Builders of small assembly and dispensing machines need to carry a tool over a wide field of work that stands still. Few want to develop their own axes. We need a three-axis linear gantry, sold bare through automation dealers. The builder adds servos, drives, cable chains, tool and guard. Dealers set it up with ordinary hand tools and keep few kinds of spares. It is a middle-priced product.

It stands on a steel frame with pads flat to 0.05 mm, in a dry workshop with light dust and the odd dropped screw. The work lies below the pads, so only the tool may go down there. The control needs home and end-of-travel signals at 24 V from each axis. A runaway axis must end on something soft.

Horizontal axes take 400 W, 3,000 rpm servos: 60 mm flange, 50 mm pilot, four M5 on a 70 mm circle, shaft 14 x 30 mm. The vertical axis takes a braked 100 W, 3,000 rpm servo: 40 mm flange, 30 mm pilot, four M4 on 46 mm, shaft 8 x 25 mm.

| Target | Value |
|---|---|
| Made a year | 200 |
| Payload with tool | 8 kg |
| Travel: depth, width, height | at least 600, 1,100, 140 mm |
| Speed, same order | at least 450, 300, 200 mm/s |
| Acceleration, loaded | at least 2 m/s² |
| Repeatability, each axis | 0.03 mm |
| Space swept, without servos and tool | at most 1,150 deep, 1,850 wide, 500 mm high |
| Lowest point over the work | at least 10 mm above the pads |
| Mass without servos | at most 65 kg |
| Error in pad spacing accepted | 0.8 mm either way |
| Room temperature | 15 to 30 °C |
| Greasing | with all covers on |

The designer's answer:

**What has to be moved**

The tool slide carries 8 kg and weighs about 1 kg itself. The saddle that crosses the beam comes to about 16 kg with tool and servo, and everything that moves in depth to about 50 kg. These are estimates until the first gantry is weighed.

**Layout**

1. **A beam travels on two bases.** The work stands still, which rules out a moving table. A beam held at one end would save a base, but 160 N at 1,200 mm bends this section by FL³/3EI = 0.24 mm (I about 5.5 million mm⁴). Carried at both ends, even over the full 1,525 mm between the bases, it bends by FL³/48EI = 0.03 mm.

2. **Both bases are driven.** With one screw and a plain follower, the driven carriage alone keeps the beam square. Its guide blocks stand 80 mm apart and the bases 1,525 mm, so 0.01 mm of yield at the blocks becomes 0.01 x 1,525 / 80 = 0.19 mm at the far side. The second screw costs a servo and a control that keeps the two in step.

3. **One wide module serves three times.** Bases and beam share the 136 mm section, carriage, end parts and bearings. Length, dowel spacing, screw lead, the end plates' finish and the beam's hood differ, but a dealer stocks one set of the shared parts.

4. **The vertical module is narrow.** It is 75 mm wide, enough for the 40 mm servo flange, and weighs about 4 kg, all of which hangs on the beam. Its body stays at one height, 17 mm above the pads, and only its carriage moves. Without its braked servo, a loaded slide can fall, so a steel strap is parked on the module's side by two M3 screws. Turned about one of them and screwed to the carriage with the other, it locks the slide at any of four heights, at most 45 mm apart. It then carries about 100 N, and an M3 screw shears at about 2 kN. It is set by hand before delivery and again before a servo comes off.

**Screws that reach the speeds**

5. **Ball screws, not belts.** A belt would run faster, but over this length it commonly repeats to no better than 0.05 to 0.1 mm. The nuts are preloaded.

6. **The beam's screw sets its own limit.** With the nut at the motor end, 1,240 mm of a 16 mm screw runs free and whirls at about 1,650 rpm. We hold it to 1,080 rpm. A 10 mm lead would then give 180 mm/s; a 20 mm lead gives 360. The base screws have only 680 mm free and can use 3,000 rpm: 500 mm/s at a 10 mm lead. The vertical 12 mm screw has a 5 mm lead and gives 250 mm/s.

7. **Force on each axis.** Rated thrust is 2π x torque x 0.9 / lead; the servos give 1.27 and 0.32 N m.

| Axis | Needed at 2 m/s² | Rated thrust |
|---|---|---|
| Depth | 50 x 2 = 100 N, about as much again to spin up screws and rotors | 2 x 720 N |
| Width | 16 x 2 = 32 N | 360 N |
| Height | 9 x (9.8 + 2) = 106 N | 360 N |

   Friction comes on top, and so does some spin-up in width and height. The couplings are rated at 7.5 and 5 N m, above three times the servos' torque.

8. **One end of each screw is fixed, the other floats.** A matched angular contact pair (12 x 28 x 8 each, 10 x 26 x 8 on the vertical axis) takes thrust both ways. The outer rings stand 1.5 mm proud, so a steel retainer clamps them and stays 0.5 mm off the housing. At the idle end a deep-groove bearing slides in its bore as the screw warms.

**Guides and datums**

9. **Two size 15 rails, 76 mm apart, with four blocks** carry each wide carriage. One rail and both bearing blocks bear on one milled shoulder. The other shoulder stands 0.3 mm back, so the second rail is set from the first and not forced. The narrow module has room for one size 20 rail with one flanged block, and its screw lies above that rail.

10. **The nut finds its own line.** It has 0.3 mm of play in the carriage until its flange screws are tightened last, through holes in the idle block.

11. **The beam accepts a frame that is out.** One dowel locates it at the near bracket. At the far one the dowel hole and six screw holes are slots with 1 mm each way.

**Structure**

12. **Channels and covers are extruded in 6063-T6.** The three wide channels use about 670 m of one profile a year, which pays for a die. The cover passes between the carriage's wings and shields the rails. A sealing band would keep out more dust, but adds drag and a wearing part. The beam lies on its side, so one slot faces up and would catch a dropped screw. A fixed hood, 1,370 mm long, covers it and clears the carriage by 3 mm.

13. **The brackets are hollow extrusions from one profile**, 183 mm high, with a 10 mm front wall for the beam's screws. The near one is 324 mm long. The far one is 430, because the beam stops 39 mm short of the far base's middle and the bracket must still reach three pairs of screws.

14. **A 15 mm cross-shaped adapter** joins the vertical module to the beam's carriage. Its tabs reach past the beam, so the module is screwed on from behind.

**Signals, ends of travel and grease**

15. **Three switches a module.** In the wide modules they are inductive and lie in the trough, tripped by a flag under the carriage. The narrow module has no metal-free room inside, so slotted optical switches sit in an outside T-slot. Leads plug into one nine-pole socket a module. No internal lead crosses a joint; the servo and socket cables of the beam and the vertical module need the builder's chains.

16. **Polyurethane buffers, two at each end.** A limit switch trips 5 mm before them. A recess in the wide idle block takes the nut's screw heads, which leaves 10 mm to crush. At 500 mm/s and with the drive cut, each base must stop 6 to 8 J, screw and rotor included. A pair should take about 13 J, still to be tested. A base servo that still pushes at its peak of 2.2 kN would add 22 J over 10 mm, so the manual has the builder limit both base drives to 40% of rated torque, and the other two to 100%.

17. **All 17 grease nipples point at a side slot.** The vertical slide is run to mid-stroke for its block. The hood ends where the beam's blocks do, and the gun goes in past its ends: the carriage is run to within 15 mm of the limit at the motor end, then to about 25 mm from the other.

**Making, at 200 a year**

- Channels, covers, hood, brackets, and the wide modules' carriages and motor housings: extruded, then milled, bored or drilled where they mate.
- Plates, idle blocks, adapter, vertical carriage and its housing: milled from 6061-T6. No casting die pays at this number.
- Retainers: milled from C45 flat bar. Collars: turned from C45, faces ground parallel.
- Flags: laser-cut S355, bent. The lock is cut from the same steel and stays flat.
- Bought: rails and blocks, ball screws, bearings, seals, lock nuts, couplings, buffers, switches, connectors.

**Assembly of a wide module**

1. Set the master rail on its shoulder, then the second rail from it. Fit switches and clips.
2. Slide on the blocks with their nipples, and screw on the carriage.
3. Set the housing on its seats. Its spigot centres the motor plate. Screw the plate to the channel, the housing to the plate, then its feet down. Plug in the leads.
4. Pass the screw in from the idle end. Fit collar, lock nut, coupling, idle bearing, circlip and idle block.
5. Run the carriage to the idle end and tighten the nut's flange. Fit end plate and cover.

The narrow module gets its motor plate, outside switches and lock after its nut is tight. On the frame, dowel the near base, set the far one parallel, then fit brackets, beam, hood, adapter and vertical module. The lock is parked only when the vertical servo is on. The far bracket's beam screws are tightened last, after a run from end to end.

**Check against the brief**

- Payload 8 kg: met in drive force; sag at the tool to be tested.
- Travel: met, 654, 1,214 and 153.5 mm between limit switches, against 600, 1,100 and 140.
- Speed: met, 500, 360 and 250 mm/s against 450, 300 and 200. The control must hold the beam's servo to 1,080 rpm.
- Acceleration: met, by rated thrust in width and height, and in depth by 2 x 290 N, the limit set for the soft stop, against about 200 N and friction.
- Repeatability: to be tested.
- Space: met, 1,018 x 1,681 x 432 mm with the beam fully forward, against 1,150 x 1,850 x 500.
- Lowest point: met, 17 mm at every position against 10.
- Mass: met by estimate, about 60 kg against 65; the first gantry must be weighed.
- Pad spacing: met, 1 mm either way against 0.8.
- Servo faces and 24 V signals: met, by 50 and 30 mm pilots, 70 and 46 mm screw circles, 14 and 8 mm coupling bores, and three switches a module.
- Soft stop: to be tested, with the drive cut and with it pushing at the manual's limit. At a base, 0.4 x 720 = 290 N adds only 3 J to the 8 J, which makes 11 of the pair's 13 J. A base drive left at its peak would miss it. The beam's drive must hold its own speed limit: at 3,000 rpm the saddle would bring 8 J, and 360 N over 10 mm another 3.6 J, before screw and rotor.
- Greasing: met.
- Light dust: not shown; covers, block seals and nut wipers must be run in it.
- Dropped screws: missed at the hood's ends.
- Hand tools: hex keys turn all the gantry's screws; how parallel the bases must be set, and with what gauge, is to be worked out.
- Temperature: missed. Aluminium beam and steel frame part by 11 x 10⁻⁶ x 1,525 = 0.017 mm per degree, or 0.13 mm over 8 degrees, and the clamped joints force that into the guides. The far bracket needs a joint that stays stiff in depth and height but gives 0.4 mm either way along the beam: 0.25 mm for all 15 degrees, and 0.14 mm for a beam that its servo warms 4 degrees above the frame. Until then the gantry must stay within a few degrees of its setting temperature.
- Price: not costed.

Two weak spots stay open. The beam is an open section, weaker in twist than in bending, and the tool hangs in front of it. Its twist at the tool must be worked out, and the buyer asked how much sag is allowed. 
The hood leaves the beam's upper slot open for 80 mm at the motor end and 44 mm at the other, beyond the blocks' travel. Each gap needs a flap that a grease gun can push aside.

**Next**

1. Work out and draw the far joint and the hood's flaps; the model below doesn't have them yet.
2. Load the lock, run a base into its buffers at 500 mm/s with its drive pushing at the limit, and measure sag at the tool, and repeatability at 15 and 30 °C.
3. Release the gantry only when the far joint is in, and it, the lock, the hood and the torque limits are proven, and the open points above are closed.

design.py (build123d, millimetres) builds the pieces and their assembly, and ends with product, the parts list, where each made piece names the folder of its shop programs. Its other words: bodies: what moves as one, the first standing still; joins: how the copies of a body hold; joints: a tree, each at 0 in the pose drawn; flexible: thin and springy; stops: copies that meet at the end of a range; couples: gears, screws, belts and cables; cables: drawn only; order: each copy with the way it comes from, and how far; show: about six seconds of the product at work; stands: false if it is held, hung or bolted down; mounted: what a wall, door or bench holds; part_of: the larger machine; yearly: how many are made in a year; spec: the ratings, loads, sizes and flows of such a product; drives: what moves each axis; tools: tool points with their payload; unit: two parts of one bought reducer or screw. Part 1 of 2:

FILE: design.py
"""Three-axis gantry of four semi-enclosed ball-screw modules, as sold: bare axes with open servo flanges."""
import math
from collections import defaultdict
from typing import NamedTuple

from build123d import *

# ---------------------------------------------------------------- the gantry
SPAN = 1525  # between the middles of the two bases
BASE_L, BEAM_L, Z_L = 950, 1510, 415  # modules, from the motor flange to the idle end
BEAM_START = -24  # the beam's motor flange, from the middle of the near base
BEAM_HEIGHT = 196  # the beam's middle over the floor
Z_RISE = 236  # the vertical module's motor flange over the beam's middle
X_AT, Y_AT, Z_AT = 236, 523, 161.5  # each carriage's middle, from its motor flange
X_LEAD, Y_LEAD, Z_LEAD = 10, 20, 5
X_STARTS, Y_STARTS, Z_STARTS = 2, 2, 1
X_RPM, Y_RPM, Z_RPM = 3000, 1080, 3000  # rated speeds: 500, 360 and 250 mm/s; the beam's long screw would whirl at 1650 rpm

# ---------------------------------------------------------------- wide module: x from the motor flange, y across, z from the underside
WIDTH, HEIGHT, TABLE = 136, 76, 81  # body, over the cover, over the wings
AXIS = 42  # height of the screw
PLATE_T, CAP_T, PLATE_SHOULDER = 10, 6, 60  # motor plate, end plate
WALL_H, WALL_IN, WALL_TOP, BAND = 49, 59, 65.5, 40  # the wall leans in from BAND up
FLOOR, TROUGH, SEAT = 6, 27, 24  # floor, half the trough, rail seat
KERB_H, KERB_OUT, GUTTER_OUT, GUTTER_FLOOR = 3, 48, 55.5, 12  # the rails' shoulder and the gutter behind it
FOLLOW = 0.3  # master rail and both bearing blocks bear on the -y shoulder; the +y one stands back, so that its rail is set from the master
VOID = (30, 41.5, 3, 13.5)  # under each rail: y from, y to, z from, z to
NOTCH_Z, CLAMP_GROOVE, SLOT_Z = 6.5, (14, 18.5, 3), 32  # the three grooves of a side
SLOT_MOUTH, SLOT_WIDE, SLOT_LIP, SLOT_DEEP = 3.3, 5.8, 1.2, 3.8  # T-slot for an M3 nut
COVER_FLAT, COVER_HALF, COVER_EDGE, COVER_LIP, COVER_T = 34, 54.5, 68.5, 65, 2.5
COVER_SCREW_X, COVER_SCREW_END, COVER_SCREW_Y = 69, 15, 22.5
COVER_PLAY = 0.5  # the seam at each end of a cover
HOOD_X, HOOD_FOOT, HOOD_EDGE = (90, BEAM_L - 50), (19, 28), 77  # over the beam's upper slot; its ends leave room for a grease gun
HOOD_H, HOOD_T = 5, 2  # foot and roof; the carriage passes under the roof
END_SCREWS = ((60, 20), (46, 6))  # y, z of the screws in the channel's ends
MOUNT_Y, MOUNT_PITCH = 51.5, 100  # underside
DOWEL_Y, BASE_DOWEL_X, BEAM_DOWEL_X, DOWEL_FLOAT = -18, 400, 650, 1  # from a channel's middle; the far dowel and the far bracket's screws lie in slots, with DOWEL_FLOAT each way
WINDOW, WINDOW_Y, WINDOW_Z = (30, 9, 3.5), 39.5, 43  # the motor plate's two windows: length, width, radius
PILOT, PILOT_LEAD_IN, MOTOR_PCD = 50, 1, 70  # servo flange 60, at the standard's sizes
HOUSING_SCREW = (17, 26.5)  # y, and z from the screw; set in to clear the servo's holes
HOUSING_END, HOUSING_HALF, KEEL_HALF, KEEL_Z = 78, 32, 24, 10
SPIGOT_L, CHAMBER_D, CHAMBER_END, THROAT_D = 4, 44, 58, 22
HATCH = (12.5, 48, 27, 5.5)  # over the coupling: x from, x to, width, radius
FOOT_T, FOOT_START, FOOT_SCREW_X = 7, 46, (56, 71)
RETAINER, RETAINER_T, RETAINER_PITCH = 40, 6, 30
PROUD, NIP = 1.5, 0.5  # the thrust pair stands PROUD of its seat and centres the retainer, which clamps it and stays NIP off the housing
SEAL_W, SEAL_SEAT, SEAL_LEAD_IN = 3, 3.5, 0.3  # a lip seal runs on each collar
NUT_PLAY = 0.3  # the flange screws go in last, when the nut has found the screw's line
IDLE_T, IDLE_WAIST, IDLE_KNEE, IDLE_INSET = 18, 27, 54, 5.5  # the bearing lies IDLE_INSET inside the block
IDLE_RECESS = (49, 5)  # takes the heads on the nut's flange, so that the buffers have 10 of free stroke
BUFFER_D, BUFFER_L, BUFFER_STUD, BUFFER_AT = 10, 20, 5.5, (26, 60)
CARRIAGE_L, WING_IN, WING_UNDER, DECK = 144, 56.5, 50.5, 63
BOSS_HALF, BOSS_UNDER, PASSAGE_D = 19, 23.5, 20
LEDGE_H = 3.5  # a carriage's shoulder, against which the master rail's blocks are set
TABLE_X, TABLE_Y, DOG_PITCH, DOG_Z = (62, 40), 62, 45, 65  # holes in the wings' tops and sides
RAIL_Y, RAIL_START, RAIL_SHORT, BLOCK_X = 38, 96, 130, 40  # a rail is RAIL_SHORT shorter than its module
RAIL_PITCH = 60
SHEET, FLAG_T, BEND_R = 1.5, 1, 1.5  # the outside flag, the inside one, and their bends
SWITCH_Y, SWITCH_W, SWITCH_H, SWITCH_HOLES, SWITCH_EAR_T = -14, 10, 6, (14, 22), 3  # beside the screw, where a driver reaches
FLAG_L, FLAG_GAP, FLAG_TOE, FLAG_WEB, FLAG_HEEL, FLAG_SCREW = 24, 1.5, -20, -5, 12, (7, 7)  # a step under the carriage: y of its toe, web and heel
DOG_L, DOG_TOP, DOG_KNEE, DOG_OUT, DOG_FOOT, DOG_TAB, DOG_TIP, DOG_R = 60, 71, 57, 12, 48, 11, 40, (2, 4)  # outside flag, for switches in the T-slot
OVERRUN, HOME = 5, 55  # a limit switch trips OVERRUN before the buffer
SOCKET_L, SOCKET_W, SOCKET_H, SOCKET_FLANGE, SOCKET_EARS, SOCKET_PLAY = 28, 9, 8, 3, (8, 10.5), 0.2  # its mouth is flush with the motor plate's outer face
PLUG_PITCH, PLUG_NOSE, PLUG_GRIP, PLUG_PLAY, POLE_PITCH = 9, (7.6, 5, 6), (8, 7, 9), 0.1, 2.5  # each lead's plug: width, thickness, length
LEAD_D, LANES, CLIP_FIRST, CLIP_PITCH = 2.6, (13, 16, 19), 116, 250  # the switches' leads on the floor
COLLAR_L, COLLAR_PLAY, COLLAR_EDGE, LOCK_NUT_L, RUNNING = 5, 0.03, 0.3, 8, 0.05

# ---------------------------------------------------------------- narrow module, in the same coordinates
Z_WIDTH, Z_HEIGHT, Z_TABLE, Z_AXIS = 75, 76, 86, 51
Z_PLATE_T, Z_CAP_T = 20, 5
Z_PLATE_HALF, Z_PLATE_TOP = 34.5, 82  # the motor plate steps in above the walls and stands out over the cover
Z_WALL_H, Z_WALL_IN, Z_SLOTS = 57, 32, (10.5, 33.5)
Z_FLOOR, Z_FLOOR_HALF, Z_KERB = 9, 29, 3  # the rail bears on one side of the kerb, both bearing blocks on the other
Z_COVER_HALF, Z_COVER_LIP, Z_COVER_SCREW_X, Z_COVER_SCREW_END, Z_COVER_SCREW_Y = 27, 71, 74, 13, 12.5
Z_PILOT, Z_MOTOR_PCD = 30, 46  # servo flange 40
Z_HOUSING, Z_LEG_TOP, Z_TUNNEL_TOP, Z_THROAT_D = (61, 81), 32, 34, 20
Z_BLOCK_HALF, Z_BEVEL = 30, 8  # housing and idle block, bevelled for the cover's lips
Z_LEG_Y, Z_HOLD_X, Z_PLATE_SCREW_Z, Z_PLATE_DOWEL_Z = 20.5, (42, 72), 25, 15
Z_RETAINER_H, Z_RETAINER_T, Z_RETAINER_PITCH = 37, 6, 10
Z_IDLE_T, Z_CAP_SCREW_Z = 26, 36
Z_BUFFER_L, Z_BUFFER_AT = 28, (21.5, 64.5)
Z_LOW_BUFFER_AT = (24.5, 42.5)  # at the idle end the +y buffer lies under the nut's nipple
Z_CARRIAGE_L, Z_WING_IN, Z_WING_UNDER, Z_DECK, Z_BODY_HALF, Z_PASSAGE_D = 77, 28.5, 58.5, 69.5, 31, 16
TOOL_PITCH, TOOL_Y, TOOL_DOWEL_X = 28.5, 33, 5.5
LOCK_W, LOCK_PITCH, LOCK_AT = 10, 45, (247.5, 46)  # the slide's lock, parked on the -y wall: width, pitch of its holes, x and z of its middle
Z_RAIL_START, Z_RAIL_L = 106, 260
Z_MOUNT, Z_MOUNT_DOWEL = (116, 20), 95  # from the beam's middle, and y
Z_SWITCH_EARS, Z_HOME, SLOT_NUT = 19, 30, (5.5, 1.8)  # slotted switches that slide in the far wall's T-slot
Z_SOCKET_X, Z_SOCKET_L, Z_SOCKET_EARS, Z_LANES, Z_CLIPS = 70, 30, 9, (21, 18, 15), (115, 250)  # their socket and leads on that wall

# ---------------------------------------------------------------- brackets: x forward and y along the beam from the carriage's middle, z from the sole
SOLE_T, SOLE_OUT = 14, 78
NEAR_REACH, FAR_REACH = 246, 352  # how far each upright runs in behind the beam
FRONT, FRONT_WALL, BACK_WALL, BRACKET_H = 2, 10, 3, 183
BACK = ((-41, 24), (-34, 119), (-21, BRACKET_H))  # the arc of the back
HAUNCH_FRONT, HAUNCH_BACK, HAUNCH_H, HAUNCH_R, CUT_R = 7.5, -44.5, 24, 6, 8.5
CELLS = ((14, 37), (47, 73), (77, 108), (113, 141), (144, 173))
FLUTES, FLUTE_DEEP = ((HAUNCH_H, 42), (87, 97), (136, 147)), 0.8  # shallow reliefs in the front
PORT_D, PORTS, BEAD = 3.3, ((-3.5, 19.5), (-40.8, 19.5), (-11, 178)), (-34.5, 112, 3.5)  # screw ports, and the bead on the back

# ---------------------------------------------------------------- adapter: x along the beam, y up, z out of the carriage
ADAPTER_L, ADAPTER_H, ADAPTER_T, TAB_SPAN, TAB_R = 148, 152, 15, 256, 6.5


# ---------------------------------------------------------------- bought units
class Guide(NamedTuple):
    """Profile rail and ball block, low series."""
    rail_w: float
    rail_h: float
    screw: float
    sink: float
    height: float
    gap: float
    width: float
    body: float
    length: float
    steel: float
    pitch: tuple
    thread: float
    deep: float


class Spindle(NamedTuple):
    """Rolled ball screw with machined ends and flanged nut, and its bearings (bore, outside, width)."""
    d: float
    nut_d: float
    nut_l: float
    flange_d: float
    flats: float
    pcd: float
    bolt: float
    angles: tuple
    fixed: tuple
    idle: tuple
    drive_d: float
    groove: tuple
    collar_d: float
    seal_d: float
    ball: float
    port: tuple  # the nipple's angle on the flange, and how far its head is turned up


class Nipple(NamedTuple):
    """Grease nipple whose head leans 45 degrees."""
    d: float
    deep: float
    hexagon: float
    body: float
    knee: float


GUIDE = Guide(15, 12.5, 4, 5.3, 24, 4.5, 34, 34, 57, 40, (26, 26), 4, 6)  # size 15
Z_GUIDE = Guide(20, 15.5, 5, 8.5, 28, 6, 59, 42, 69, 48, (32, 49), 6, 9)  # size 20, flanged
SPINDLE = Spindle(16, 28, 57, 48, 40, 38, 5, (45, 135, 225, 315), (12, 28, 8), (10, 26, 8), 10, (9.6, 1.1), 17, 23, 3.175, (10, 10))  # 7001 and 6000
Z_SPINDLE = Spindle(12, 24, 40, 40, 30, 32, 4, (0, 45, 135, 180), (10, 26, 8), (8, 22, 7), 8, (7.6, 0.9), 15, 21, 2.5, (22.5, 5))  # 7000 and 608
BALL_PROUD = 0.35  # the balls' centres over the screw's lands
FLANGE_T, JOURNAL_L, THREAD_L, DRIVE_L, IDLE_JOURNAL_L = 10, 36, 14, 15, 11
NUT_NIPPLE, BLOCK_NIPPLE = Nipple(6, 5.5, 9, 8, 4.5), Nipple(4, 4, 6, 7, 4.5)  # all heads point at a side slot, so that the covers stay on for greasing
PORT_DROP, BLOCK_AIM, Z_BLOCK_AIM = 5.5, 38, 48  # a block's nipple: under the block's top, and degrees by which its head is turned up
COUPLING, Z_COUPLING, COUPLING_L, HUB_L = (30, 14), (25, 8), 35, 11  # outside, and bore for the servo's shaft
SPIDER_CORE, JAW_SLOPE, CLAMP_INSET, CLAMP_SEAT = 0.64, math.tan(math.radians(17)), 4.4, 3

# ---------------------------------------------------------------- worked out
HALF, Z_HALF = WIDTH / 2, Z_WIDTH / 2
ROOF, Z_ROOF = HEIGHT - COVER_T, Z_HEIGHT - COVER_T
KERB, KERB_TOP = RAIL_Y + GUIDE.rail_w / 2, SEAT + KERB_H
BELLY, Z_BELLY = SEAT + GUIDE.height, Z_FLOOR + Z_GUIDE.height
Z_TUNNEL = Z_GUIDE.rail_w / 2 + Z_KERB
FLAG_UNDER = FLOOR + SWITCH_H + FLAG_GAP
RETAINER_X, Z_RETAINER_X = HOUSING_END + NIP, Z_HOUSING[1] + NIP
SEAT_L, Z_SEAT_L = (2 * s.fixed[2] - PROUD for s in (SPINDLE, Z_SPINDLE))
SHOULDER, Z_SHOULDER = HOUSING_END + PROUD + COLLAR_L, Z_HOUSING[1] + PROUD + COLLAR_L  # where the thread begins
IDLE_FACE, Z_IDLE_FACE = -CAP_T - IDLE_T, -Z_CAP_T - Z_IDLE_T  # from the idle end
NUT_BORE_L, Z_NUT_BORE_L = (s.nut_l - FLANGE_T + 1 for s in (SPINDLE, Z_SPINDLE))
Z_LIMITS = (Z_RETAINER_X + Z_RETAINER_T + Z_BUFFER_L + Z_CARRIAGE_L / 2, Z_L + Z_IDLE_FACE - Z_BUFFER_L - Z_CARRIAGE_L / 2)
Z_AHEAD = DOG_TAB / 2 - OVERRUN
Z_SWITCH_X = (Z_LIMITS[0] - Z_AHEAD, Z_LIMITS[0] - Z_AHEAD + Z_HOME, Z_LIMITS[1] + Z_AHEAD)
BRIDGE_X = X_AT - BASE_L
BEAM_UP = BEAM_HEIGHT - TABLE  # the beam's middle over a bracket's sole
X, Y, Z = Vector(1, 0, 0), Vector(0, 1, 0), Vector(0, 0, 1)
SIDES = (-1, 1)
LOW = (Align.CENTER, Align.CENTER, Align.MIN)
HIGH = (Align.CENTER, Align.CENTER, Align.MAX)


def limits(length):
    """A wide carriage's middle when it meets the buffers."""
    return HOUSING_END + BUFFER_L + CARRIAGE_L / 2, length + IDLE_FACE - BUFFER_L - CARRIAGE_L / 2


def thread_l(length):
    return length + IDLE_FACE + IDLE_INSET - SHOULDER


Z_THREAD_L = Z_L + Z_IDLE_FACE + IDLE_INSET - Z_SHOULDER


def row(middle, length, pitch, margin):
    """As many evenly spaced places as fit."""
    count = int((length - 2 * margin) // pitch) + 1
    return [middle + (k - (count - 1) / 2) * pitch for k in range(count)]


def ring(x, z, pcd, angles):
    return [(x, pcd / 2 * math.cos(math.radians(a)), z + pcd / 2 * math.sin(math.radians(a))) for a in angles]


# ---------------------------------------------------------------- holes
PITCH = {3: 0.5, 4: 0.7, 5: 0.8, 6: 1}
CORE = {3: 2.5, 4: 3.3, 5: 4.2, 6: 5}
CLEARANCE = {3: 3.4, 4: 4.5, 5: 5.5, 6: 6.6}
HEAD_SEAT = {4: 8, 5: 10, 6: 11}
CONE = math.tan(math.radians(31)) / 2  # a 118 degree point, for each mm of diameter
LEAD_IN = 0.5
TIGHT, SLIP = 4.98, 5.03  # reamers for a 5 m6 dowel: pressed into one piece, sliding into the other
DIAGONALS = (45, 135, 225, 315)


class Holes(NamedTuple):
    """A pattern of like holes. way points out of the face on which their mouths lie."""
    name: str
    kind: str
    d: float
    depth: float
    way: Vector
    points: list
    through: bool = True
    seat: tuple = (0, 0)  # counterbore: diameter, depth
    sink: float = 0  # countersink

    @property
    def drill(self):
        return CORE[self.d] if self.kind == "tap" else round(self.d) - 0.2 if self.kind == "ream" else self.d

    @property
    def drilled(self):
        return self.depth + (3 * PITCH[self.d] if self.kind == "tap" else 1)

    def places(self, up=0.0):
        """At the faces on which screw heads bear, or so far above them."""
        return [Plane(origin=Vector(p) + self.way * (up - self.seat[1]), z_dir=self.way).location for p in self.points]


def tapped(name, size, depth, way, points, through=False):
    return Holes(name, "tap", size, depth, way, points, through)


def reamed(name, d, depth, way, points, through=False):
    return Holes(name, "ream", d, depth, way, points, through)


def plain(name, size, depth, way, points, sunk=0, seat=None, countersunk=False):
    return Holes(name, "drill", CLEARANCE[size], depth, way, points, True, (seat or HEAD_SEAT[size], sunk) if sunk else (0, 0), round(2.24 * size, 1) * countersunk)


def hole_shape(holes):
    r, core = holes.d / 2, holes.drill / 2
    if holes.seat[0]:
        mouth = [(holes.seat[0] / 2, holes.seat[1]), (holes.seat[0] / 2, 0), (r, 0)]
    else:
        flare = holes.sink / 2 - r if holes.sink else LEAD_IN * (holes.kind == "ream")
        mouth = [(r + flare, 0), (r, -flare)] if flare else [(r, 0)]
    if holes.through:
        end = [(r, holes.seat[1] - holes.depth - 1), (0, holes.seat[1] - holes.depth - 1)]
    else:
        end = [(r, -holes.depth), (core, -holes.depth), (core, -holes.drilled), (0, -holes.drilled - holes.drill * CONE)]
    with BuildPart() as shape:
        with BuildSketch(Plane.XZ):
            Polygon((0, holes.seat[1]), *mouth, *end, align=None)
        revolve(axis=Axis.Z)
    return shape.part


def drill(*patterns):
    for holes in patterns:
        shape = hole_shape(holes)
        with Locations(*holes.places()):
            add(shape, mode=Mode.SUBTRACT)


def bore(x, z, d, depth, way, lead_in=LEAD_IN):
    """A bore on the screw's axis, from the face at x."""
    with Locations(Plane(origin=(x, 0, z), z_dir=-way)):
        Cylinder(d / 2, depth, align=LOW, mode=Mode.SUBTRACT)
        if lead_in:
            Cone(d / 2 + lead_in, d / 2, lead_in, align=LOW, mode=Mode.SUBTRACT)


def both(x, y, z):
    return [(x, side * y, z) for side in SIDES]


def four(x, y, z):
    return both(-x, y, z) + both(x, y, z)


def end_points(x):
    return [p for y, z in END_SCREWS for p in both(x, y, z)]


def mount_x(length):
    return row((PLATE_T + length - CAP_T) / 2, length, MOUNT_PITCH, 40)


def rail_x(length):
    return row(RAIL_START + (length - RAIL_SHORT) / 2, length - RAIL_SHORT, RAIL_PITCH, 10)


def switch_x(length):
    """Near limit, home and far limit."""
    near, far = limits(length)
    ahead = FLAG_L / 2 - OVERRUN
    return near - ahead, near - ahead + HOME, far + ahead


def dowel_points(length, apart):
    """The round hole and the slot in a channel's underside."""
    return [((PLATE_T + length - CAP_T) / 2 + side * apart, DOWEL_Y, 0) for side in SIDES]


def channel_holes(length, apart):
    return {
        "rail": tapped("rail screws", GUIDE.screw, SEAT - VOID[3], Z, [(x, side * RAIL_Y, SEAT) for side in SIDES for x in rail_x(length)], True),
        "housing": tapped("housing", 5, SEAT - VOID[3], Z, [p for x in FOOT_SCREW_X for p in both(x, RAIL_Y, SEAT)], True),
        "idle": tapped("idle block", 5, SEAT - VOID[3], Z, both(length + IDLE_FACE + IDLE_T / 2, RAIL_Y, SEAT), True),
        "switch": tapped("switches", 3, FLOOR, Z, [(x + dx, SWITCH_Y, FLOOR) for x in switch_x(length) for dx in SWITCH_HOLES], True),
        "dowel": reamed("mounting dowel", SLIP, FLOOR, -Z, dowel_points(length, apart)[:1], True),
        "mount": tapped("mounting holes", 6, GUTTER_FLOOR, -Z, [(x, side * MOUNT_Y, 0) for side in SIDES for x in mount_x(length)], True),
        "motor end": tapped("motor plate", 5, 13, -X, end_points(PLATE_T)),
        "idle end": tapped("end plate", 5, 13, X, end_points(length - CAP_T)),
    }


def cover_holes(length):
    return plain("cover screws", 4, COVER_T, Z, [p for x in (COVER_SCREW_X, length - COVER_SCREW_END) for p in both(x, COVER_SCREW_Y, HEIGHT)])


def housing_points(x):
    return [p for side in SIDES for p in both(x, HOUSING_SCREW[0], AXIS + side * HOUSING_SCREW[1])]


def retainer_points(x):
    return [p for side in SIDES for p in both(x, RETAINER_PITCH / 2, AXIS + side * RETAINER_PITCH / 2)]


def z_retainer_points(x):
    return [p for side in SIDES for p in both(x, Z_LEG_Y, Z_AXIS + side * Z_RETAINER_PITCH / 2)]


def block_points(guide, x, y, z):
    return [(x + dx, y + dy, z) for dx, dy, _ in four(guide.pitch[0] / 2, guide.pitch[1] / 2, 0)]


def socket_points(place):
    return [tuple((place * Pos(side * SOCKET_EARS[0], SOCKET_EARS[1], 0)).position) for side in SIDES]


SOCKET_PLACE = Plane(origin=(PLATE_T, WINDOW_Y, WINDOW_Z), x_dir=-Z, z_dir=X).location
HOOD_HOLES = tapped("hood", 3, 7.5, Y, [(x, HALF, sum(HOOD_FOOT) / 2) for x in row(sum(HOOD_X) / 2, HOOD_X[1] - HOOD_X[0], 250, 20)])  # in the beam's channel only
CARRIAGE_HOLES = {
    "table": tapped("table", 6, 13, Z, [p for x in TABLE_X for p in four(x, TABLE_Y, TABLE)]),
    "dowel": reamed("table dowels", TIGHT, 6, Z, both(0, TABLE_Y, TABLE)),
    "block": plain("guide blocks", GUIDE.thread, DECK - BELLY, Z, [p for x, y, z in four(BLOCK_X, RAIL_Y, DECK) for p in block_points(GUIDE, x, y, z)], 4.3),
    "nut": tapped("nut flange", SPINDLE.bolt, 12, X, ring(CARRIAGE_L / 2, AXIS, SPINDLE.pcd, SPINDLE.angles)),
    "flag": tapped("flag", 3, 6.5, -Z, [(side * FLAG_SCREW[0], FLAG_SCREW[1], BOSS_UNDER) for side in SIDES]),
    "right": tapped("outside flag", 3, 7.5, -Y, [(side * DOG_PITCH / 2, -HALF, DOG_Z) for side in SIDES]),
    "left": tapped("outside flag", 3, 7.5, Y, [(side * DOG_PITCH / 2, HALF, DOG_Z) for side in SIDES]),
}
PLATE_HOLES = {
    "channel": plain("channel screws", 5, PLATE_T, -X, end_points(0), 5.5),
    "housing": plain("housing screws", 4, PLATE_T, -X, housing_points(0), 4.5),
    "motor": tapped("servo flange", 5, PLATE_T, -X, ring(0, AXIS, MOTOR_PCD, DIAGONALS), True),
    "socket": tapped("socket", 3, 6, X, socket_points(SOCKET_PLACE)),
}
CAP_HOLES = plain("channel screws", 5, CAP_T, X, end_points(0), 3, seat=13)  # the lower counterbores open at the edge
HOUSING_HOLES = {
    "plate": tapped("motor plate", 4, 12, -X, housing_points(PLATE_T)),
    "retainer": tapped("retainer", 4, 11, X, retainer_points(HOUSING_END)),
    "buffer": tapped("buffers", 4, 7, X, both(HOUSING_END, *BUFFER_AT)),
    "feet": plain("feet", 5, FOOT_T, Z, [p for x in FOOT_SCREW_X for p in both(x, RAIL_Y, SEAT + FOOT_T)]),
    "cover": tapped("cover", 4, 7, Z, both(COVER_SCREW_X, COVER_SCREW_Y, ROOF)),
}
RETAINER_HOLES = plain("housing screws", 4, RETAINER_T, X, retainer_points(RETAINER_X + RETAINER_T))
IDLE_HOLES = {
    "buffer": tapped("buffers", 4, 7, -X, both(IDLE_FACE, *BUFFER_AT)),
    "feet": plain("feet", 5, FOOT_T, Z, both(IDLE_FACE + IDLE_T / 2, RAIL_Y, SEAT + FOOT_T)),
    "cover": tapped("cover", 4, 7, Z, both(-COVER_SCREW_END, COVER_SCREW_Y, ROOF)),
    "driver": plain("way to the nut's screws", SPINDLE.bolt, IDLE_T - IDLE_RECESS[1], X, ring(-CAP_T, AXIS, SPINDLE.pcd, SPINDLE.angles)),
}
Z_IDLE_X = Z_IDLE_FACE + Z_IDLE_T / 2
Z_CHANNEL_HOLES = {
    "rail": tapped("rail screws", Z_GUIDE.screw, Z_FLOOR, Z, [(x, 0, Z_FLOOR) for x in row(Z_RAIL_START + Z_RAIL_L / 2, Z_RAIL_L, RAIL_PITCH, 10)], True),
    "housing": plain("housing", 5, Z_FLOOR, -Z, [p for x in Z_HOLD_X for p in both(x, Z_LEG_Y, 0)], 5.5),
    "idle": plain("idle block", 5, Z_FLOOR, -Z, both(Z_L + Z_IDLE_X, Z_LEG_Y, 0), 5.5),
    "mount": tapped("adapter", 5, Z_FLOOR, -Z, [(Z_RISE + x, y, 0) for x, y, _ in four(*Z_MOUNT, 0)], True),
    "dowel": reamed("adapter dowels", SLIP, Z_FLOOR, -Z, [(Z_RISE + side * Z_MOUNT_DOWEL, -Z_MOUNT[1], 0) for side in SIDES], True),
    "lock": tapped("slide lock", 3, Z_HALF - Z_WALL_IN, -Y, [(LOCK_AT[0] + side * LOCK_PITCH / 2, -Z_HALF, LOCK_AT[1]) for side in SIDES], True),
}
Z_COVER_HOLES = plain("cover screws", 3, COVER_T, Z, [p for x in (Z_COVER_SCREW_X, Z_L - Z_COVER_SCREW_END) for p in both(x, Z_COVER_SCREW_Y, Z_HEIGHT)])
Z_CARRIAGE_HOLES = {
    "table": tapped("tool face", 4, 10, Z, [p for k in (-1, 0, 1) for p in both(k * TOOL_PITCH, TOOL_Y, Z_TABLE)]),
    "dowel": reamed("tool dowels", 3, 6, Z, both(TOOL_DOWEL_X, TOOL_Y, Z_TABLE)),
    "block": plain("guide block", Z_GUIDE.thread, Z_TABLE - Z_BELLY, Z, block_points(Z_GUIDE, 0, 0, Z_TABLE), Z_TABLE - Z_DECK + 9.5),
    "nut": tapped("nut flange", Z_SPINDLE.bolt, 8, X, ring(Z_CARRIAGE_L / 2, Z_AXIS, Z_SPINDLE.pcd, Z_SPINDLE.angles)),
    "right": tapped("outside flag", 3, 7.5, -Y, [(side * DOG_PITCH / 2, -Z_HALF, DOG_Z) for side in SIDES]),
    "left": tapped("outside flag", 3, 7.5, Y, [(side * DOG_PITCH / 2, Z_HALF, DOG_Z) for side in SIDES]),
}
Z_PLATE_HOLES = {
    "housing": plain("housing screws", 5, Z_PLATE_T, -X, both(0, Z_LEG_Y, Z_PLATE_SCREW_Z), 6),
    "motor": tapped("servo flange", 4, 10, -X, ring(0, Z_AXIS, Z_MOTOR_PCD, DIAGONALS)),
    "dowel": reamed("housing dowels", SLIP, 7, X, both(Z_PLATE_T, Z_LEG_Y, Z_PLATE_DOWEL_Z)),
}
Z_HOUSING_HOLES = {
    "plate": tapped("motor plate", 5, 12.5, -X, both(Z_PLATE_T, Z_LEG_Y, Z_PLATE_SCREW_Z)),
    "dowel": reamed("motor plate dowels", TIGHT, 6, -X, both(Z_PLATE_T, Z_LEG_Y, Z_PLATE_DOWEL_Z)),
    "hold": tapped("channel", 5, 12.5, -Z, [p for x in Z_HOLD_X for p in both(x, Z_LEG_Y, Z_FLOOR)]),
    "retainer": tapped("retainer", 3, 7.5, X, z_retainer_points(Z_HOUSING[1])),
    "cover": tapped("cover", 3, 6.5, Z, both(Z_COVER_SCREW_X, Z_COVER_SCREW_Y, Z_ROOF)),
}
Z_RETAINER_HOLES = {
    "housing": plain("housing screws", 3, Z_RETAINER_T, X, z_retainer_points(Z_RETAINER_X + Z_RETAINER_T)),
    "buffer": tapped("buffers", 4, Z_RETAINER_T, X, both(Z_RETAINER_X + Z_RETAINER_T, *Z_BUFFER_AT), True),
}
Z_IDLE_HOLES = {
    "buffer": tapped("buffers", 4, 7, -X, [(Z_IDLE_FACE, -Z_BUFFER_AT[0], Z_BUFFER_AT[1]), (Z_IDLE_FACE, *Z_LOW_BUFFER_AT)]),
    "driver": plain("way to the nut's screws", Z_SPINDLE.bolt, Z_IDLE_T, -X, ring(Z_IDLE_FACE, Z_AXIS, Z_SPINDLE.pcd, Z_SPINDLE.angles)),
    "cap": tapped("end plate", 4, 8.5, X, both(-Z_CAP_T, Z_LEG_Y, Z_CAP_SCREW_Z)),
    "hold": tapped("channel", 5, 12.5, -Z, both(Z_IDLE_X, Z_LEG_Y, Z_FLOOR)),
    "cover": tapped("cover", 3, 6.5, Z, both(-Z_COVER_SCREW_END, Z_COVER_SCREW_Y, Z_ROOF)),
}
Z_CAP_HOLES = plain("idle block screws", 4, Z_CAP_T, X, both(0, Z_LEG_Y, Z_CAP_SCREW_Z), countersunk=True)
ADAPTER_HOLES = {
    "table": plain("carriage screws", 6, ADAPTER_T, Z, [p for x in TABLE_X for p in four(x, TABLE_Y, ADAPTER_T)], 6.5, seat=12),
    "table dowel": reamed("carriage dowels", SLIP, 7, -Z, both(0, TABLE_Y, 0)),
    "module": plain("module screws", 5, ADAPTER_T, -Z, four(Z_MOUNT[1], Z_MOUNT[0], 0), 7),
    "module dowel": reamed("module dowels", TIGHT, 6, Z, both(-Z_MOUNT[1], Z_MOUNT_DOWEL, ADAPTER_T)),
}


def bracket_holes(inward, reach):
    """inward: the way along the beam in which the upright runs on from the sole."""
    origin = BEAM_START - (SPAN if inward < 0 else 0)
    along = [x + origin for x in mount_x(BEAM_L) if abs(x + origin) < reach]
    dowel = min((p[0] + origin for p in dowel_points(BEAM_L, BEAM_DOWEL_X)), key=abs)
    return {
        "sole": plain("carriage screws", 6, SOLE_T, Z, four(TABLE_X[0], TABLE_Y, SOLE_T)),
        "spare": plain("spare holes", 6, SOLE_T, Z, both(TABLE_X[1], TABLE_Y, SOLE_T)),
        "sole dowel": reamed("carriage dowels", SLIP, 7, -Z, both(0, TABLE_Y, 0)),
        "beam": plain("beam screws", 6, FRONT - HAUNCH_BACK, -X, [(HAUNCH_BACK, y, BEAM_UP + side * MOUNT_Y) for side in SIDES for y in along], FRONT - FRONT_WALL - HAUNCH_BACK + 0.5),
        "beam dowel": reamed("beam dowel", TIGHT, FRONT_WALL, X, [(FRONT, dowel, BEAM_UP + DOWEL_Y)], True),
    }


# ---------------------------------------------------------------- sections; skin is what a profile has on the faces that are milled
def outline(corners):
    """A polygon; a third number rounds its corner."""
    with BuildSketch() as sketch:
        Polygon(*[c[:2] for c in corners], align=None)
        for radius in sorted({c[2] for c in corners if len(c) > 2}):
            spots = [c[:2] for c in corners if c[2:] == (radius,)]
            fillet([v for v in sketch.vertices() if any(math.dist((v.X, v.Y), s) < 1e-6 for s in spots)], radius)
    return sketch.sketch


def mirrored(half, other=None):
    """other: the half at -y, if it differs."""
    return outline([*half, *[(-c[0], *c[1:]) for c in reversed(other or half)]])


def eased(y, z, skin):
    """The lead-in on the lower outer corner of two milled faces."""
    return [(y - LEAD_IN - skin, z - skin), (y + skin, z + LEAD_IN + skin)]


def box_corners(a0, a1, b0, b1, radius):
    return [(a0, b0, radius), (a1, b0, radius), (a1, b1, radius), (a0, b1, radius)]


def t_slot(face, z):
    lip, floor, mouth, wide = face - SLOT_LIP, face - SLOT_DEEP, SLOT_MOUTH / 2, SLOT_WIDE / 2
    return [(face, z - mouth), (lip, z - mouth), (lip, z - wide), (floor, z - wide, 0.5), (floor, z + wide, 0.5), (lip, z + wide), (lip, z + mouth), (face, z + mouth)]


def channel_section(skin=0.0):
    """The band under the notch on the master's side is the datum edge, milled with the rail's shoulder."""
    low, high, deep = CLAMP_GROOVE
    wall = [(HALF - 1, NOTCH_Z), (HALF, NOTCH_Z + 1), (HALF, low), (HALF - deep, low, 0.5), (HALF - deep, high, 0.5), (HALF, high),
            *t_slot(HALF, SLOT_Z), (HALF, BAND), (WALL_TOP, WALL_H, 1), (WALL_IN, WALL_H, 1), (WALL_IN, SEAT + 3), (GUTTER_OUT, SEAT), (GUTTER_OUT, GUTTER_FLOOR, 0.5),
            (KERB_OUT, GUTTER_FLOOR, 0.5), (KERB_OUT, KERB_TOP, 0.5)]

    def seat(kerb):
        return [(kerb + LEAD_IN, KERB_TOP), (kerb - skin, KERB_TOP - LEAD_IN - skin), (kerb - skin, SEAT + skin), (TROUGH, SEAT + skin), (TROUGH, FLOOR, 3)]

    follower = [(HALF, -skin, 1), (HALF, NOTCH_Z - 1), *wall, *seat(KERB + FOLLOW)]
    master = [*eased(HALF, 0, skin), (HALF + skin, NOTCH_Z - 1 - skin), *wall, *seat(KERB)]
    voids = [outline(box_corners(s * VOID[0], s * VOID[1], *VOID[2:], 2)) for s in SIDES]
    return mirrored(follower, master) - voids


def crown():
    return [(COVER_HALF, COVER_EDGE, 1), (COVER_FLAT, HEIGHT, 10)]


def cover_section():
    inside = COVER_HALF - 2
    under = ROOF - (HEIGHT - COVER_EDGE) * (inside - COVER_FLAT) / (COVER_HALF - COVER_FLAT)
    return mirrored([(COVER_FLAT, ROOF, 8), (inside, under, 0.5), (inside, COVER_LIP, 0.5), (COVER_HALF, COVER_LIP, 0.5), *crown()])


def plate_section():
    return mirrored([(HALF, 0, 3), (HALF, PLATE_SHOULDER, 2), (COVER_HALF, PLATE_SHOULDER, 3.5), *crown()])


def disc(z, d):
    return Pos(0, z) * Circle(d / 2, mode=Mode.PRIVATE)


def carriage_section(skin=0.0):
    pad_in, pad_out, ledge = RAIL_Y - GUIDE.width / 2, WING_IN + 1, BELLY - LEDGE_H
    wing = [(pad_out, BELLY - skin), (pad_out, WING_UNDER, 1), (HALF, WING_UNDER, 1), (HALF, TABLE + skin), (WING_IN, TABLE + skin), (WING_IN, DECK, 1)]
    follower = [(BOSS_HALF, BOSS_UNDER, 3), (BOSS_HALF, BELLY + 1), (pad_in, BELLY + 1), (pad_in, BELLY - skin), *wing]
    master = [(BOSS_HALF, BOSS_UNDER, 3), (BOSS_HALF, ledge), (pad_in - LEAD_IN, ledge), (pad_in + skin, ledge + LEAD_IN + skin), (pad_in + skin, BELLY - skin), *wing]
    return mirrored(follower, master) - disc(AXIS, PASSAGE_D)


def housing_section(skin=0.0):
    side = [(KEEL_HALF, KEEL_Z, 3), (KEEL_HALF, SEAT + 1), (KEEL_HALF + 2, SEAT + 1), (KEEL_HALF + 2, SEAT - skin), *eased(KERB, SEAT, skin), (KERB + skin, SEAT + FOOT_T),
            (HOUSING_HALF, SEAT + FOOT_T), (HOUSING_HALF, ROOF + skin)]
    return mirrored(side) - disc(AXIS, THROAT_D)


def idle_section():
    """The waist lets the nut's nipple pass."""
    return mirrored([*eased(KERB, SEAT, 0), (KERB, SEAT + FOOT_T, 1), (IDLE_WAIST, SEAT + FOOT_T, 4.5), (IDLE_WAIST, IDLE_KNEE, 4.5), (HOUSING_HALF, IDLE_KNEE), (HOUSING_HALF, ROOF, 1)])


def z_channel_section(skin=0.0):
    side = [(Z_HALF, -skin, 1), *[c for z in Z_SLOTS for c in t_slot(Z_HALF, z)], (Z_HALF, Z_WALL_H, 1), (Z_WALL_IN, Z_WALL_H, 1), (Z_WALL_IN, Z_FLOOR - 1, 0.5), (Z_FLOOR_HALF, Z_FLOOR - 1, 0.5), (Z_FLOOR_HALF, Z_FLOOR + skin)]
    edge, top = Z_GUIDE.rail_w / 2, Z_FLOOR + KERB_H
    kerb = [(Z_TUNNEL + skin, Z_FLOOR + skin), (Z_TUNNEL + skin, top - LEAD_IN - skin), (Z_TUNNEL - LEAD_IN, top), (edge + LEAD_IN, top), (edge - skin, top - LEAD_IN - skin), (edge - skin, Z_FLOOR + skin)]
    return mirrored(side, side + kerb)


def z_cover_section():
    return mirrored([(Z_COVER_HALF - 2, Z_ROOF), (Z_COVER_HALF - 2, Z_COVER_LIP, 0.5), (Z_COVER_HALF, Z_COVER_LIP, 0.5), (Z_COVER_HALF, Z_HEIGHT, 1.5)])


def z_plate_section():
    return mirrored([(Z_HALF, 0, 1), (Z_HALF, Z_WALL_H, 1), (Z_COVER_HALF, Z_WALL_H, 3.5), (Z_COVER_HALF, Z_HEIGHT, 1.5)])


def z_motor_plate_section():
    return mirrored([(Z_HALF, 0, 1), (Z_HALF, Z_WALL_H, 1), (Z_PLATE_HALF, Z_WALL_H + Z_HALF - Z_PLATE_HALF, 3.5), (Z_PLATE_HALF, Z_PLATE_TOP, 1.5)])


def z_carriage_section():
    """A lip on the master's side bears on the block's flange."""
    flange, lip = Z_GUIDE.width / 2, Z_BELLY - LEDGE_H
    wing = [(Z_BODY_HALF, Z_WING_UNDER), (Z_HALF, Z_WING_UNDER), (Z_HALF, Z_TABLE), (Z_WING_IN, Z_TABLE), (Z_WING_IN, Z_DECK)]
    master = [(flange, Z_BELLY), (flange, lip + LEAD_IN), (flange + LEAD_IN, lip), (Z_BODY_HALF, lip), *wing]
    return mirrored([(Z_BODY_HALF, Z_BELLY), *wing], master) - disc(Z_AXIS, Z_PASSAGE_D)


def z_block_section(*arch):
    """Housing and idle block stand astride the kerb, with one leg against it."""
    return mirrored([(Z_TUNNEL, *arch), (Z_TUNNEL, Z_FLOOR + LEAD_IN), (Z_TUNNEL + LEAD_IN, Z_FLOOR), (Z_BLOCK_HALF, Z_FLOOR), (Z_BLOCK_HALF, Z_ROOF - Z_BEVEL), (Z_BLOCK_HALF - Z_BEVEL, Z_ROOF)])


def z_housing_section():
    return z_block_section(Z_TUNNEL_TOP) - disc(Z_AXIS, Z_THROAT_D)


def z_idle_section():
    return z_block_section(Z_FLOOR + KERB_H + 7, 6.5)


def bracket_section(skin=0.0):
    half, face, relief = CARRIAGE_L / 2, FRONT + skin, FRONT - FLUTE_DEEP
    front = [(relief, HAUNCH_H, 2), (relief, FLUTES[0][1]), (face, FLUTES[0][1] + 1)]
    for low, high in FLUTES[1:]:
        front += [(face, low), (relief, low + 1), (relief, high - 1), (face, high)]
    front += [(face, BRACKET_H - 4), (FRONT, BRACKET_H - 3.5)] * bool(skin)
    blank = outline([(-half, -skin), (half, -skin), (half, SOLE_T, 3), (HAUNCH_FRONT, SOLE_T, HAUNCH_R), (HAUNCH_FRONT, HAUNCH_H, 2), *front, (FRONT, BRACKET_H, 3),
                     BACK[2], BACK[0], (HAUNCH_BACK, HAUNCH_H, 2), (HAUNCH_BACK, SOLE_T, HAUNCH_R), (-half, SOLE_T, 3)])
    with BuildSketch() as section:
        add(blank)
        with BuildLine():
            back = ThreePointArc(*BACK)
            Line(BACK[2], BACK[0])
        make_face()
        fillet(section.vertices().sort_by_distance(BACK[2])[0], 3)
        with Locations(BEAD[:2]):
            Circle(BEAD[2])
        for low, high in CELLS:
            rear = [back.arc_center.X - math.sqrt((back.radius - BACK_WALL) ** 2 - (z - back.arc_center.Y) ** 2) for z in (low, high)]
            rear = [max(x, BACK[0][0] + 5) for x in rear] if low < HAUNCH_H else rear
            add(outline([(rear[0], low, 3), (FRONT - FRONT_WALL, low, 3), (FRONT - FRONT_WALL, high, 3), (rear[1], high, 3)]), mode=Mode.SUBTRACT)
        with Locations(*PORTS):
            Circle(PORT_D / 2, mode=Mode.SUBTRACT)
    return section.sketch


def adapter_section():
    arm, top, tab = ADAPTER_L / 2, ADAPTER_H / 2, TAB_SPAN / 2
    upper = [(arm, top, 3), (Z_HALF, top, TAB_R), (Z_HALF, tab, 3)]
    return mirrored([*[(x, -y, r) for x, y, r in reversed(upper)], *upper])


def bar(section, start, end):
    """A section drawn out along x."""
    extrude(Plane.YZ.offset(start) * section, amount=end - start, dir=X)


# ---------------------------------------------------------------- pieces of the wide modules
def dowel_slot(length, apart):
    return Pos(dowel_points(length, apart)[1]) * SlotCenterToCenter(2 * DOWEL_FLOAT, SLIP)


def channel(length, apart):
    section, slot = channel_section(), dowel_slot(length, apart)
    with BuildPart() as part:
        bar(section, PLATE_T, length - CAP_T)
        extrude(slot, amount=FLOOR, dir=Z, mode=Mode.SUBTRACT)
        chamfer(part.edges(Select.LAST).group_by(Axis.Z)[0], LEAD_IN)
        drill(*channel_holes(length, apart).values())
    return part.part


def make_base_channel():
    return channel(BASE_L, BASE_DOWEL_X)


def make_beam_channel():
    blank = channel(BEAM_L, BEAM_DOWEL_X)
    with BuildPart() as part:
        add(blank)
        drill(HOOD_HOLES)
    return part.part


def cover_ends(length, plate=PLATE_T, cap=CAP_T):
    return plate + COVER_PLAY, length - cap - COVER_PLAY


def cover(length):
    section = cover_section()
    with BuildPart() as part:
        bar(section, *cover_ends(length))
        drill(cover_holes(length))
    return part.part


def make_base_cover():
    return cover(BASE_L)


def make_beam_cover():
    return cover(BEAM_L)


def make_hood():
    under, top = HALF + HOOD_H - HOOD_T, HALF + HOOD_H
    section = outline([(HALF, HOOD_FOOT[0]), (top, HOOD_FOOT[0]), (top, HOOD_EDGE), (under, HOOD_EDGE), (under, HOOD_FOOT[1], 1), (HALF, HOOD_FOOT[1])])
    with BuildPart() as part:
        bar(section, *HOOD_X)
        drill(plain("channel screws", 3, HOOD_H, -Y, HOOD_HOLES.points))
    return part.part


def make_carriage():
    section = carriage_section()
    with BuildPart() as part:
        bar(section, -CARRIAGE_L / 2, CARRIAGE_L / 2)
        bore(CARRIAGE_L / 2, AXIS, SPINDLE.nut_d + NUT_PLAY, NUT_BORE_L, X)
        drill(*CARRIAGE_HOLES.values())
    return part.part


def window_section(side):
    return Pos(side * WINDOW_Y, WINDOW_Z) * RectangleRounded(WINDOW[1], WINDOW[0], WINDOW[2])


def make_motor_plate():
    section = plate_section() - [window_section(side) for side in SIDES]
    with BuildPart() as part:
        bar(section, 0, PLATE_T)
        bore(0, AXIS, PILOT, PLATE_T, -X, lead_in=PILOT_LEAD_IN)
        bore(PLATE_T, AXIS, PILOT, PLATE_T, X)
        drill(*PLATE_HOLES.values())
    return part.part


def make_end_plate():
    section = plate_section()
    with BuildPart() as part:
        bar(section, -CAP_T, 0)
        drill(CAP_HOLES)
    return part.part


def hatch_section():
    return outline(box_corners(HATCH[0], HATCH[1], -HATCH[2] / 2, HATCH[2] / 2, HATCH[3]))


def foot_cut(side):
    return outline([(0, side * HOUSING_HALF), (FOOT_START, side * HOUSING_HALF, CUT_R), (FOOT_START, side * HALF), (0, side * HALF)])


def thrust_seats(x, z, spindle, depth, way, diameter=None, lead_in=LEAD_IN):
    """A seat for the thrust pair, and behind it one for a seal."""
    bore(x, z, diameter or spindle.fixed[1], depth, way, lead_in)
    bore(x - way.X * depth, z, spindle.seal_d, SEAL_SEAT, way, SEAL_LEAD_IN)


def make_motor_housing():
    section, hatch, cuts = housing_section(), hatch_section(), [foot_cut(side) for side in SIDES]
    nose = PLATE_T - SPIGOT_L
    with BuildPart() as part:
        bar(section, PLATE_T, HOUSING_END)
        with BuildSketch(Plane.YZ.offset(nose)):
            with Locations((0, AXIS)):
                Circle((PILOT - RUNNING) / 2)
        extrude(amount=SPIGOT_L)
        chamfer(part.edges().group_by(Axis.X)[0], LEAD_IN)
        bore(nose, AXIS, CHAMBER_D, CHAMBER_END - nose, -X, lead_in=0)
        thrust_seats(HOUSING_END, AXIS, SPINDLE, SEAT_L, X)
        extrude(Plane.XY.offset(AXIS) * hatch, amount=HEIGHT, dir=Z, mode=Mode.SUBTRACT)
        for cut in cuts:
            extrude(cut, amount=HEIGHT, dir=Z, mode=Mode.SUBTRACT)
        drill(*HOUSING_HOLES.values())
    return part.part


def retainer_section():
    return Pos(0, AXIS) * RectangleRounded(RETAINER, RETAINER, 4)


def make_retainer():
    section = retainer_section()
    with BuildPart() as part:
        bar(section, RETAINER_X, RETAINER_X + RETAINER_T)
        bore(RETAINER_X, AXIS, THROAT_D, RETAINER_T, -X, lead_in=0)
        thrust_seats(RETAINER_X, AXIS, SPINDLE, PROUD - NIP, -X, SPINDLE.fixed[1] + RUNNING, lead_in=0)
        drill(RETAINER_HOLES)
    return part.part


def make_idle_block():
    section = idle_section()
    with BuildPart() as part:
        bar(section, IDLE_FACE, -CAP_T)
        bore(IDLE_FACE, AXIS, *IDLE_RECESS, -X, lead_in=0)
        bore(IDLE_FACE + IDLE_RECESS[1], AXIS, SPINDLE.idle[1], IDLE_T, -X)
        drill(*IDLE_HOLES.values())
    return part.part


def collar(spindle):
    with BuildPart() as part:
        Cylinder(spindle.collar_d / 2, COLLAR_L, align=LOW)
        Cylinder((spindle.fixed[0] + COLLAR_PLAY) / 2, COLLAR_L, align=LOW, mode=Mode.SUBTRACT)
        chamfer(part.edges().filter_by(GeomType.CIRCLE), COLLAR_EDGE)
    return part.part


def make_collar():
    return collar(SPINDLE)


def make_flag():
    web, top, outer = FLAG_WEB - FLAG_T, BOSS_UNDER, BEND_R + FLAG_T
    section = outline([(FLAG_HEEL, top), (web, top, outer), (web, FLAG_UNDER + FLAG_T, BEND_R), (FLAG_TOE, FLAG_UNDER + FLAG_T), (FLAG_TOE, FLAG_UNDER),
                       (FLAG_WEB, FLAG_UNDER, outer), (FLAG_WEB, top - FLAG_T, BEND_R), (FLAG_HEEL, top - FLAG_T)])
    with BuildPart() as part:
        bar(section, -FLAG_L / 2, FLAG_L / 2)
        drill(plain("screws", 3, FLAG_T, Z, CARRIAGE_HOLES["flag"].points))
    return part.part


def make_outside_flag():
    back, out, outer = -HALF, -HALF - DOG_OUT, BEND_R + SHEET
    section = outline([(back, DOG_TOP), (back, DOG_KNEE, outer), (out + SHEET, DOG_KNEE, BEND_R), (out + SHEET, DOG_TIP), (out, DOG_TIP),
                       (out, DOG_KNEE + SHEET, outer), (back - SHEET, DOG_KNEE + SHEET, BEND_R), (back - SHEET, DOG_TOP)])
    face = mirrored([(DOG_TAB / 2, DOG_TIP), (DOG_TAB / 2, DOG_FOOT), (DOG_L / 2, DOG_FOOT, DOG_R[0]), (DOG_L / 2, DOG_TOP, DOG_R[1])])
    with BuildPart() as part:
        bar(section, -DOG_L / 2, DOG_L / 2)
        extrude(Plane.XZ * face, amount=WIDTH, dir=-Y, mode=Mode.INTERSECT)
        drill(plain("screws", 3, SHEET, Y, CARRIAGE_HOLES["right"].points))
    return part.part

# ---------------------------------------------------------------- brackets and adapter
def sole_cuts(inward, reach):
    """Beyond the carriage the sole is milled back to the haunches."""
    start, end = inward * HALF, inward * (reach + 20)
    return [outline([(x, start, CUT_R), (way * WIDTH, start), (way * WIDTH, end), (x, end)]) for x, way in ((HAUNCH_FRONT - 0.5, 1), (HAUNCH_BACK + 0.5, -1))]


def screw_slot(point, wide):
    """Along the beam, with the float of its far dowel."""
    with BuildSketch(Plane(origin=point, x_dir=Y, z_dir=X)) as slot:
        SlotCenterToCenter(2 * DOWEL_FLOAT, wide)
    return slot.sketch


def bracket(inward, reach, slotted=False):
    section, cuts, holes = bracket_section(), sole_cuts(inward, reach), bracket_holes(inward, reach)
    with BuildPart() as part:
        extrude(Plane.XZ.offset(inward * SOLE_OUT) * section, amount=SOLE_OUT + reach, dir=Y * inward)
        for cut in cuts:
            extrude(cut, amount=HAUNCH_H + 1, dir=Z, mode=Mode.SUBTRACT)
        if slotted:
            screws = holes.pop("beam")
            for wide, deep in (screws.seat, (screws.d, screws.depth)):
                for point in screws.points:
                    extrude(screw_slot(point, wide), amount=deep, dir=X, mode=Mode.SUBTRACT)
        drill(*holes.values())
    return part.part


def make_near_bracket():
    return bracket(1, NEAR_REACH)


def make_far_bracket():
    return bracket(-1, FAR_REACH, slotted=True)


def make_adapter():
    section = adapter_section()
    with BuildPart() as part:
        extrude(section, amount=ADAPTER_T, dir=Z)
        drill(*ADAPTER_HOLES.values())
    return part.part


# ---------------------------------------------------------------- pieces of the narrow module
def make_z_channel():
    section = z_channel_section()
    with BuildPart() as part:
        bar(section, Z_PLATE_T, Z_L - Z_CAP_T)
        drill(*Z_CHANNEL_HOLES.values())
    return part.part


def make_z_cover():
    section = z_cover_section()
    with BuildPart() as part:
        bar(section, *cover_ends(Z_L, Z_PLATE_T, Z_CAP_T))
        drill(Z_COVER_HOLES)
    return part.part


def make_z_carriage():
    section = z_carriage_section()
    with BuildPart() as part:
        bar(section, -Z_CARRIAGE_L / 2, Z_CARRIAGE_L / 2)
        bore(Z_CARRIAGE_L / 2, Z_AXIS, Z_SPINDLE.nut_d + NUT_PLAY, Z_NUT_BORE_L, X)
        drill(*Z_CARRIAGE_HOLES.values())
    return part.part


def make_z_motor_plate():
    section = z_motor_plate_section()
    with BuildPart() as part:
        bar(section, 0, Z_PLATE_T)
        bore(0, Z_AXIS, Z_PILOT, Z_PLATE_T, -X)
        drill(*Z_PLATE_HOLES.values())
    return part.part


def make_z_housing():
    section = z_housing_section()
    with BuildPart() as part:
        bar(section, Z_PLATE_T, Z_HOUSING[1])
        with Locations((Z_HOUSING[0], 0, Z_LEG_TOP)):  # open round the coupling
            Box(Z_HOUSING[0], Z_WIDTH, Z_HEIGHT, align=(Align.MAX, Align.CENTER, Align.MIN), mode=Mode.SUBTRACT)
        thrust_seats(Z_HOUSING[1], Z_AXIS, Z_SPINDLE, Z_SEAT_L, X)
        drill(*Z_HOUSING_HOLES.values())
    return part.part


def z_retainer_section():
    return Pos(0, Z_AXIS) * RectangleRounded(2 * Z_COVER_HALF, Z_RETAINER_H, 4)


def make_z_retainer():
    section = z_retainer_section()
    with BuildPart() as part:
        bar(section, Z_RETAINER_X, Z_RETAINER_X + Z_RETAINER_T)
        bore(Z_RETAINER_X, Z_AXIS, Z_THROAT_D, Z_RETAINER_T, -X, lead_in=0)
        thrust_seats(Z_RETAINER_X, Z_AXIS, Z_SPINDLE, PROUD - NIP, -X, Z_SPINDLE.fixed[1] + RUNNING, lead_in=0)
        drill(*Z_RETAINER_HOLES.values())
    return part.part


def make_z_idle_block():
    section = z_idle_section()
    with BuildPart() as part:
        bar(section, Z_IDLE_FACE, -Z_CAP_T)
        bore(Z_IDLE_FACE, Z_AXIS, Z_SPINDLE.idle[1], Z_IDLE_T, -X)
        drill(*Z_IDLE_HOLES.values())
    return part.part


def make_z_end_plate():
    section = z_plate_section()
    with BuildPart() as part:
        bar(section, -Z_CAP_T, 0)
        drill(Z_CAP_HOLES)
    return part.part


def make_z_collar():
    return collar(Z_SPINDLE)


def make_slide_lock():
    """Parked on the channel; to lock, one screw goes into a hole in the carriage's -y side."""
    with BuildPart() as part:
        with BuildSketch(Plane(origin=(LOCK_AT[0], -Z_HALF, LOCK_AT[1]), x_dir=X, z_dir=-Y)):
            SlotCenterToCenter(LOCK_PITCH, LOCK_W)
        extrude(amount=SHEET)
        drill(plain("screws", 3, SHEET, Y, Z_CHANNEL_HOLES["lock"].points))
    return part.part


# ---------------------------------------------------------------- bought pieces
SCREW_HEADS = {  # diameter, height, key
    "ISO4762": {3: (5.5, 3, 2.5), 4: (7, 4, 3), 5: (8.5, 5, 4), 6: (10, 6, 5)},
    "ISO7380": {3: (5.7, 1.65, 2), 4: (7.6, 2.2, 2.5), 5: (9.5, 2.75, 3)},
    "ISO10642": {4: (8.96, 2.48, 2.5)},
}


def make_screw(standard, d, length):
    head, high, key = SCREW_HEADS[standard][d]
    top = 0 if standard == "ISO10642" else high
    with BuildPart() as part:
        with BuildSketch(Plane.XZ):
            with BuildLine():
                neck = (d / 2, top - high)
                Polyline(neck, (d / 2, 0.12 * d - length), (0.38 * d, -length), (0, -length), (0, top))
                if standard == "ISO7380":
                    Line((0, top), (0.65 * key, top))
                    RadiusArc((0.65 * key, top), (head / 2, 0.15 * high), 0.62 * head)
                    Polyline((head / 2, 0.15 * high), (head / 2, 0), neck)
                elif standard == "ISO4762":
                    Polyline((0, top), (0.45 * head, top), (head / 2, 0.9 * top), (head / 2, 0), neck)
                else:
                    Polyline((0, 0), (head / 2, 0), neck)
            make_face()
        revolve(axis=Axis.Z)
        with BuildSketch(Plane.XY.offset(top)):
            RegularPolygon(key / 2, 6, major_radius=False)
        extrude(amount=-0.55 * high, mode=Mode.SUBTRACT)
    return part.part


DOWEL = (5, 12)


def make_dowel():
    with BuildPart() as part:
        Cylinder(DOWEL[0] / 2, DOWEL[1], align=LOW)
        chamfer(part.edges().filter_by(GeomType.CIRCLE), 0.5)
    return part.part


def rail_section(guide, play=0.0):
    w, waist, h = guide.rail_w / 2 + play, 0.38 * guide.rail_w + play, guide.rail_h
    return mirrored([(w, -play), (w, 0.4 * h), (waist, 0.55 * h), (waist, 0.66 * h), (w, 0.8 * h), (w, 0.95 * h + play), (w - 0.05 * h, h + play)])


def rail_holes(guide, length):
    return plain("rail screws", guide.screw, guide.rail_h, Z, [(x, 0, guide.rail_h) for x in row(length / 2, length, RAIL_PITCH, 10)], guide.sink, seat=HEAD_SEAT[guide.screw] - 0.5)


def make_rail(guide, length):
    section = rail_section(guide)
    with BuildPart() as part:
        bar(section, 0, length)
        drill(rail_holes(guide, length))
    return part.part


def block_port(guide, aim=0.0):
    """The seat of a block's nipple; aim turns its head from +y toward +z."""
    return Plane(origin=(guide.length / 2, 0, guide.height - PORT_DROP), x_dir=Y.rotate(Axis.X, aim), z_dir=X).location


def make_guide_block(guide):
    track, caps = rail_section(guide, 0.1), guide.height - guide.gap - 1
    with BuildPart() as part:
        with Locations((0, 0, guide.height)):
            Box(guide.steel, guide.body, guide.height - guide.gap, align=HIGH)
            Box(guide.steel, guide.width, guide.deep, align=HIGH)
        chamfer(part.edges().filter_by(Axis.X).group_by(Axis.Z)[-1], 0.5)
        with Locations((0, 0, guide.gap)):  # end caps and seals
            Box(guide.length, guide.body - 1, caps, align=LOW)
        with Locations(block_port(guide)):
            Cylinder(BLOCK_NIPPLE.d / 2, BLOCK_NIPPLE.deep + 2, align=HIGH, mode=Mode.SUBTRACT)
        extrude(Plane.YZ * track, amount=guide.length, both=True, mode=Mode.SUBTRACT)
        with Locations(*block_points(guide, 0, 0, guide.height)):
            Cylinder(guide.thread / 2, guide.deep, align=HIGH, mode=Mode.SUBTRACT)
    return part.part
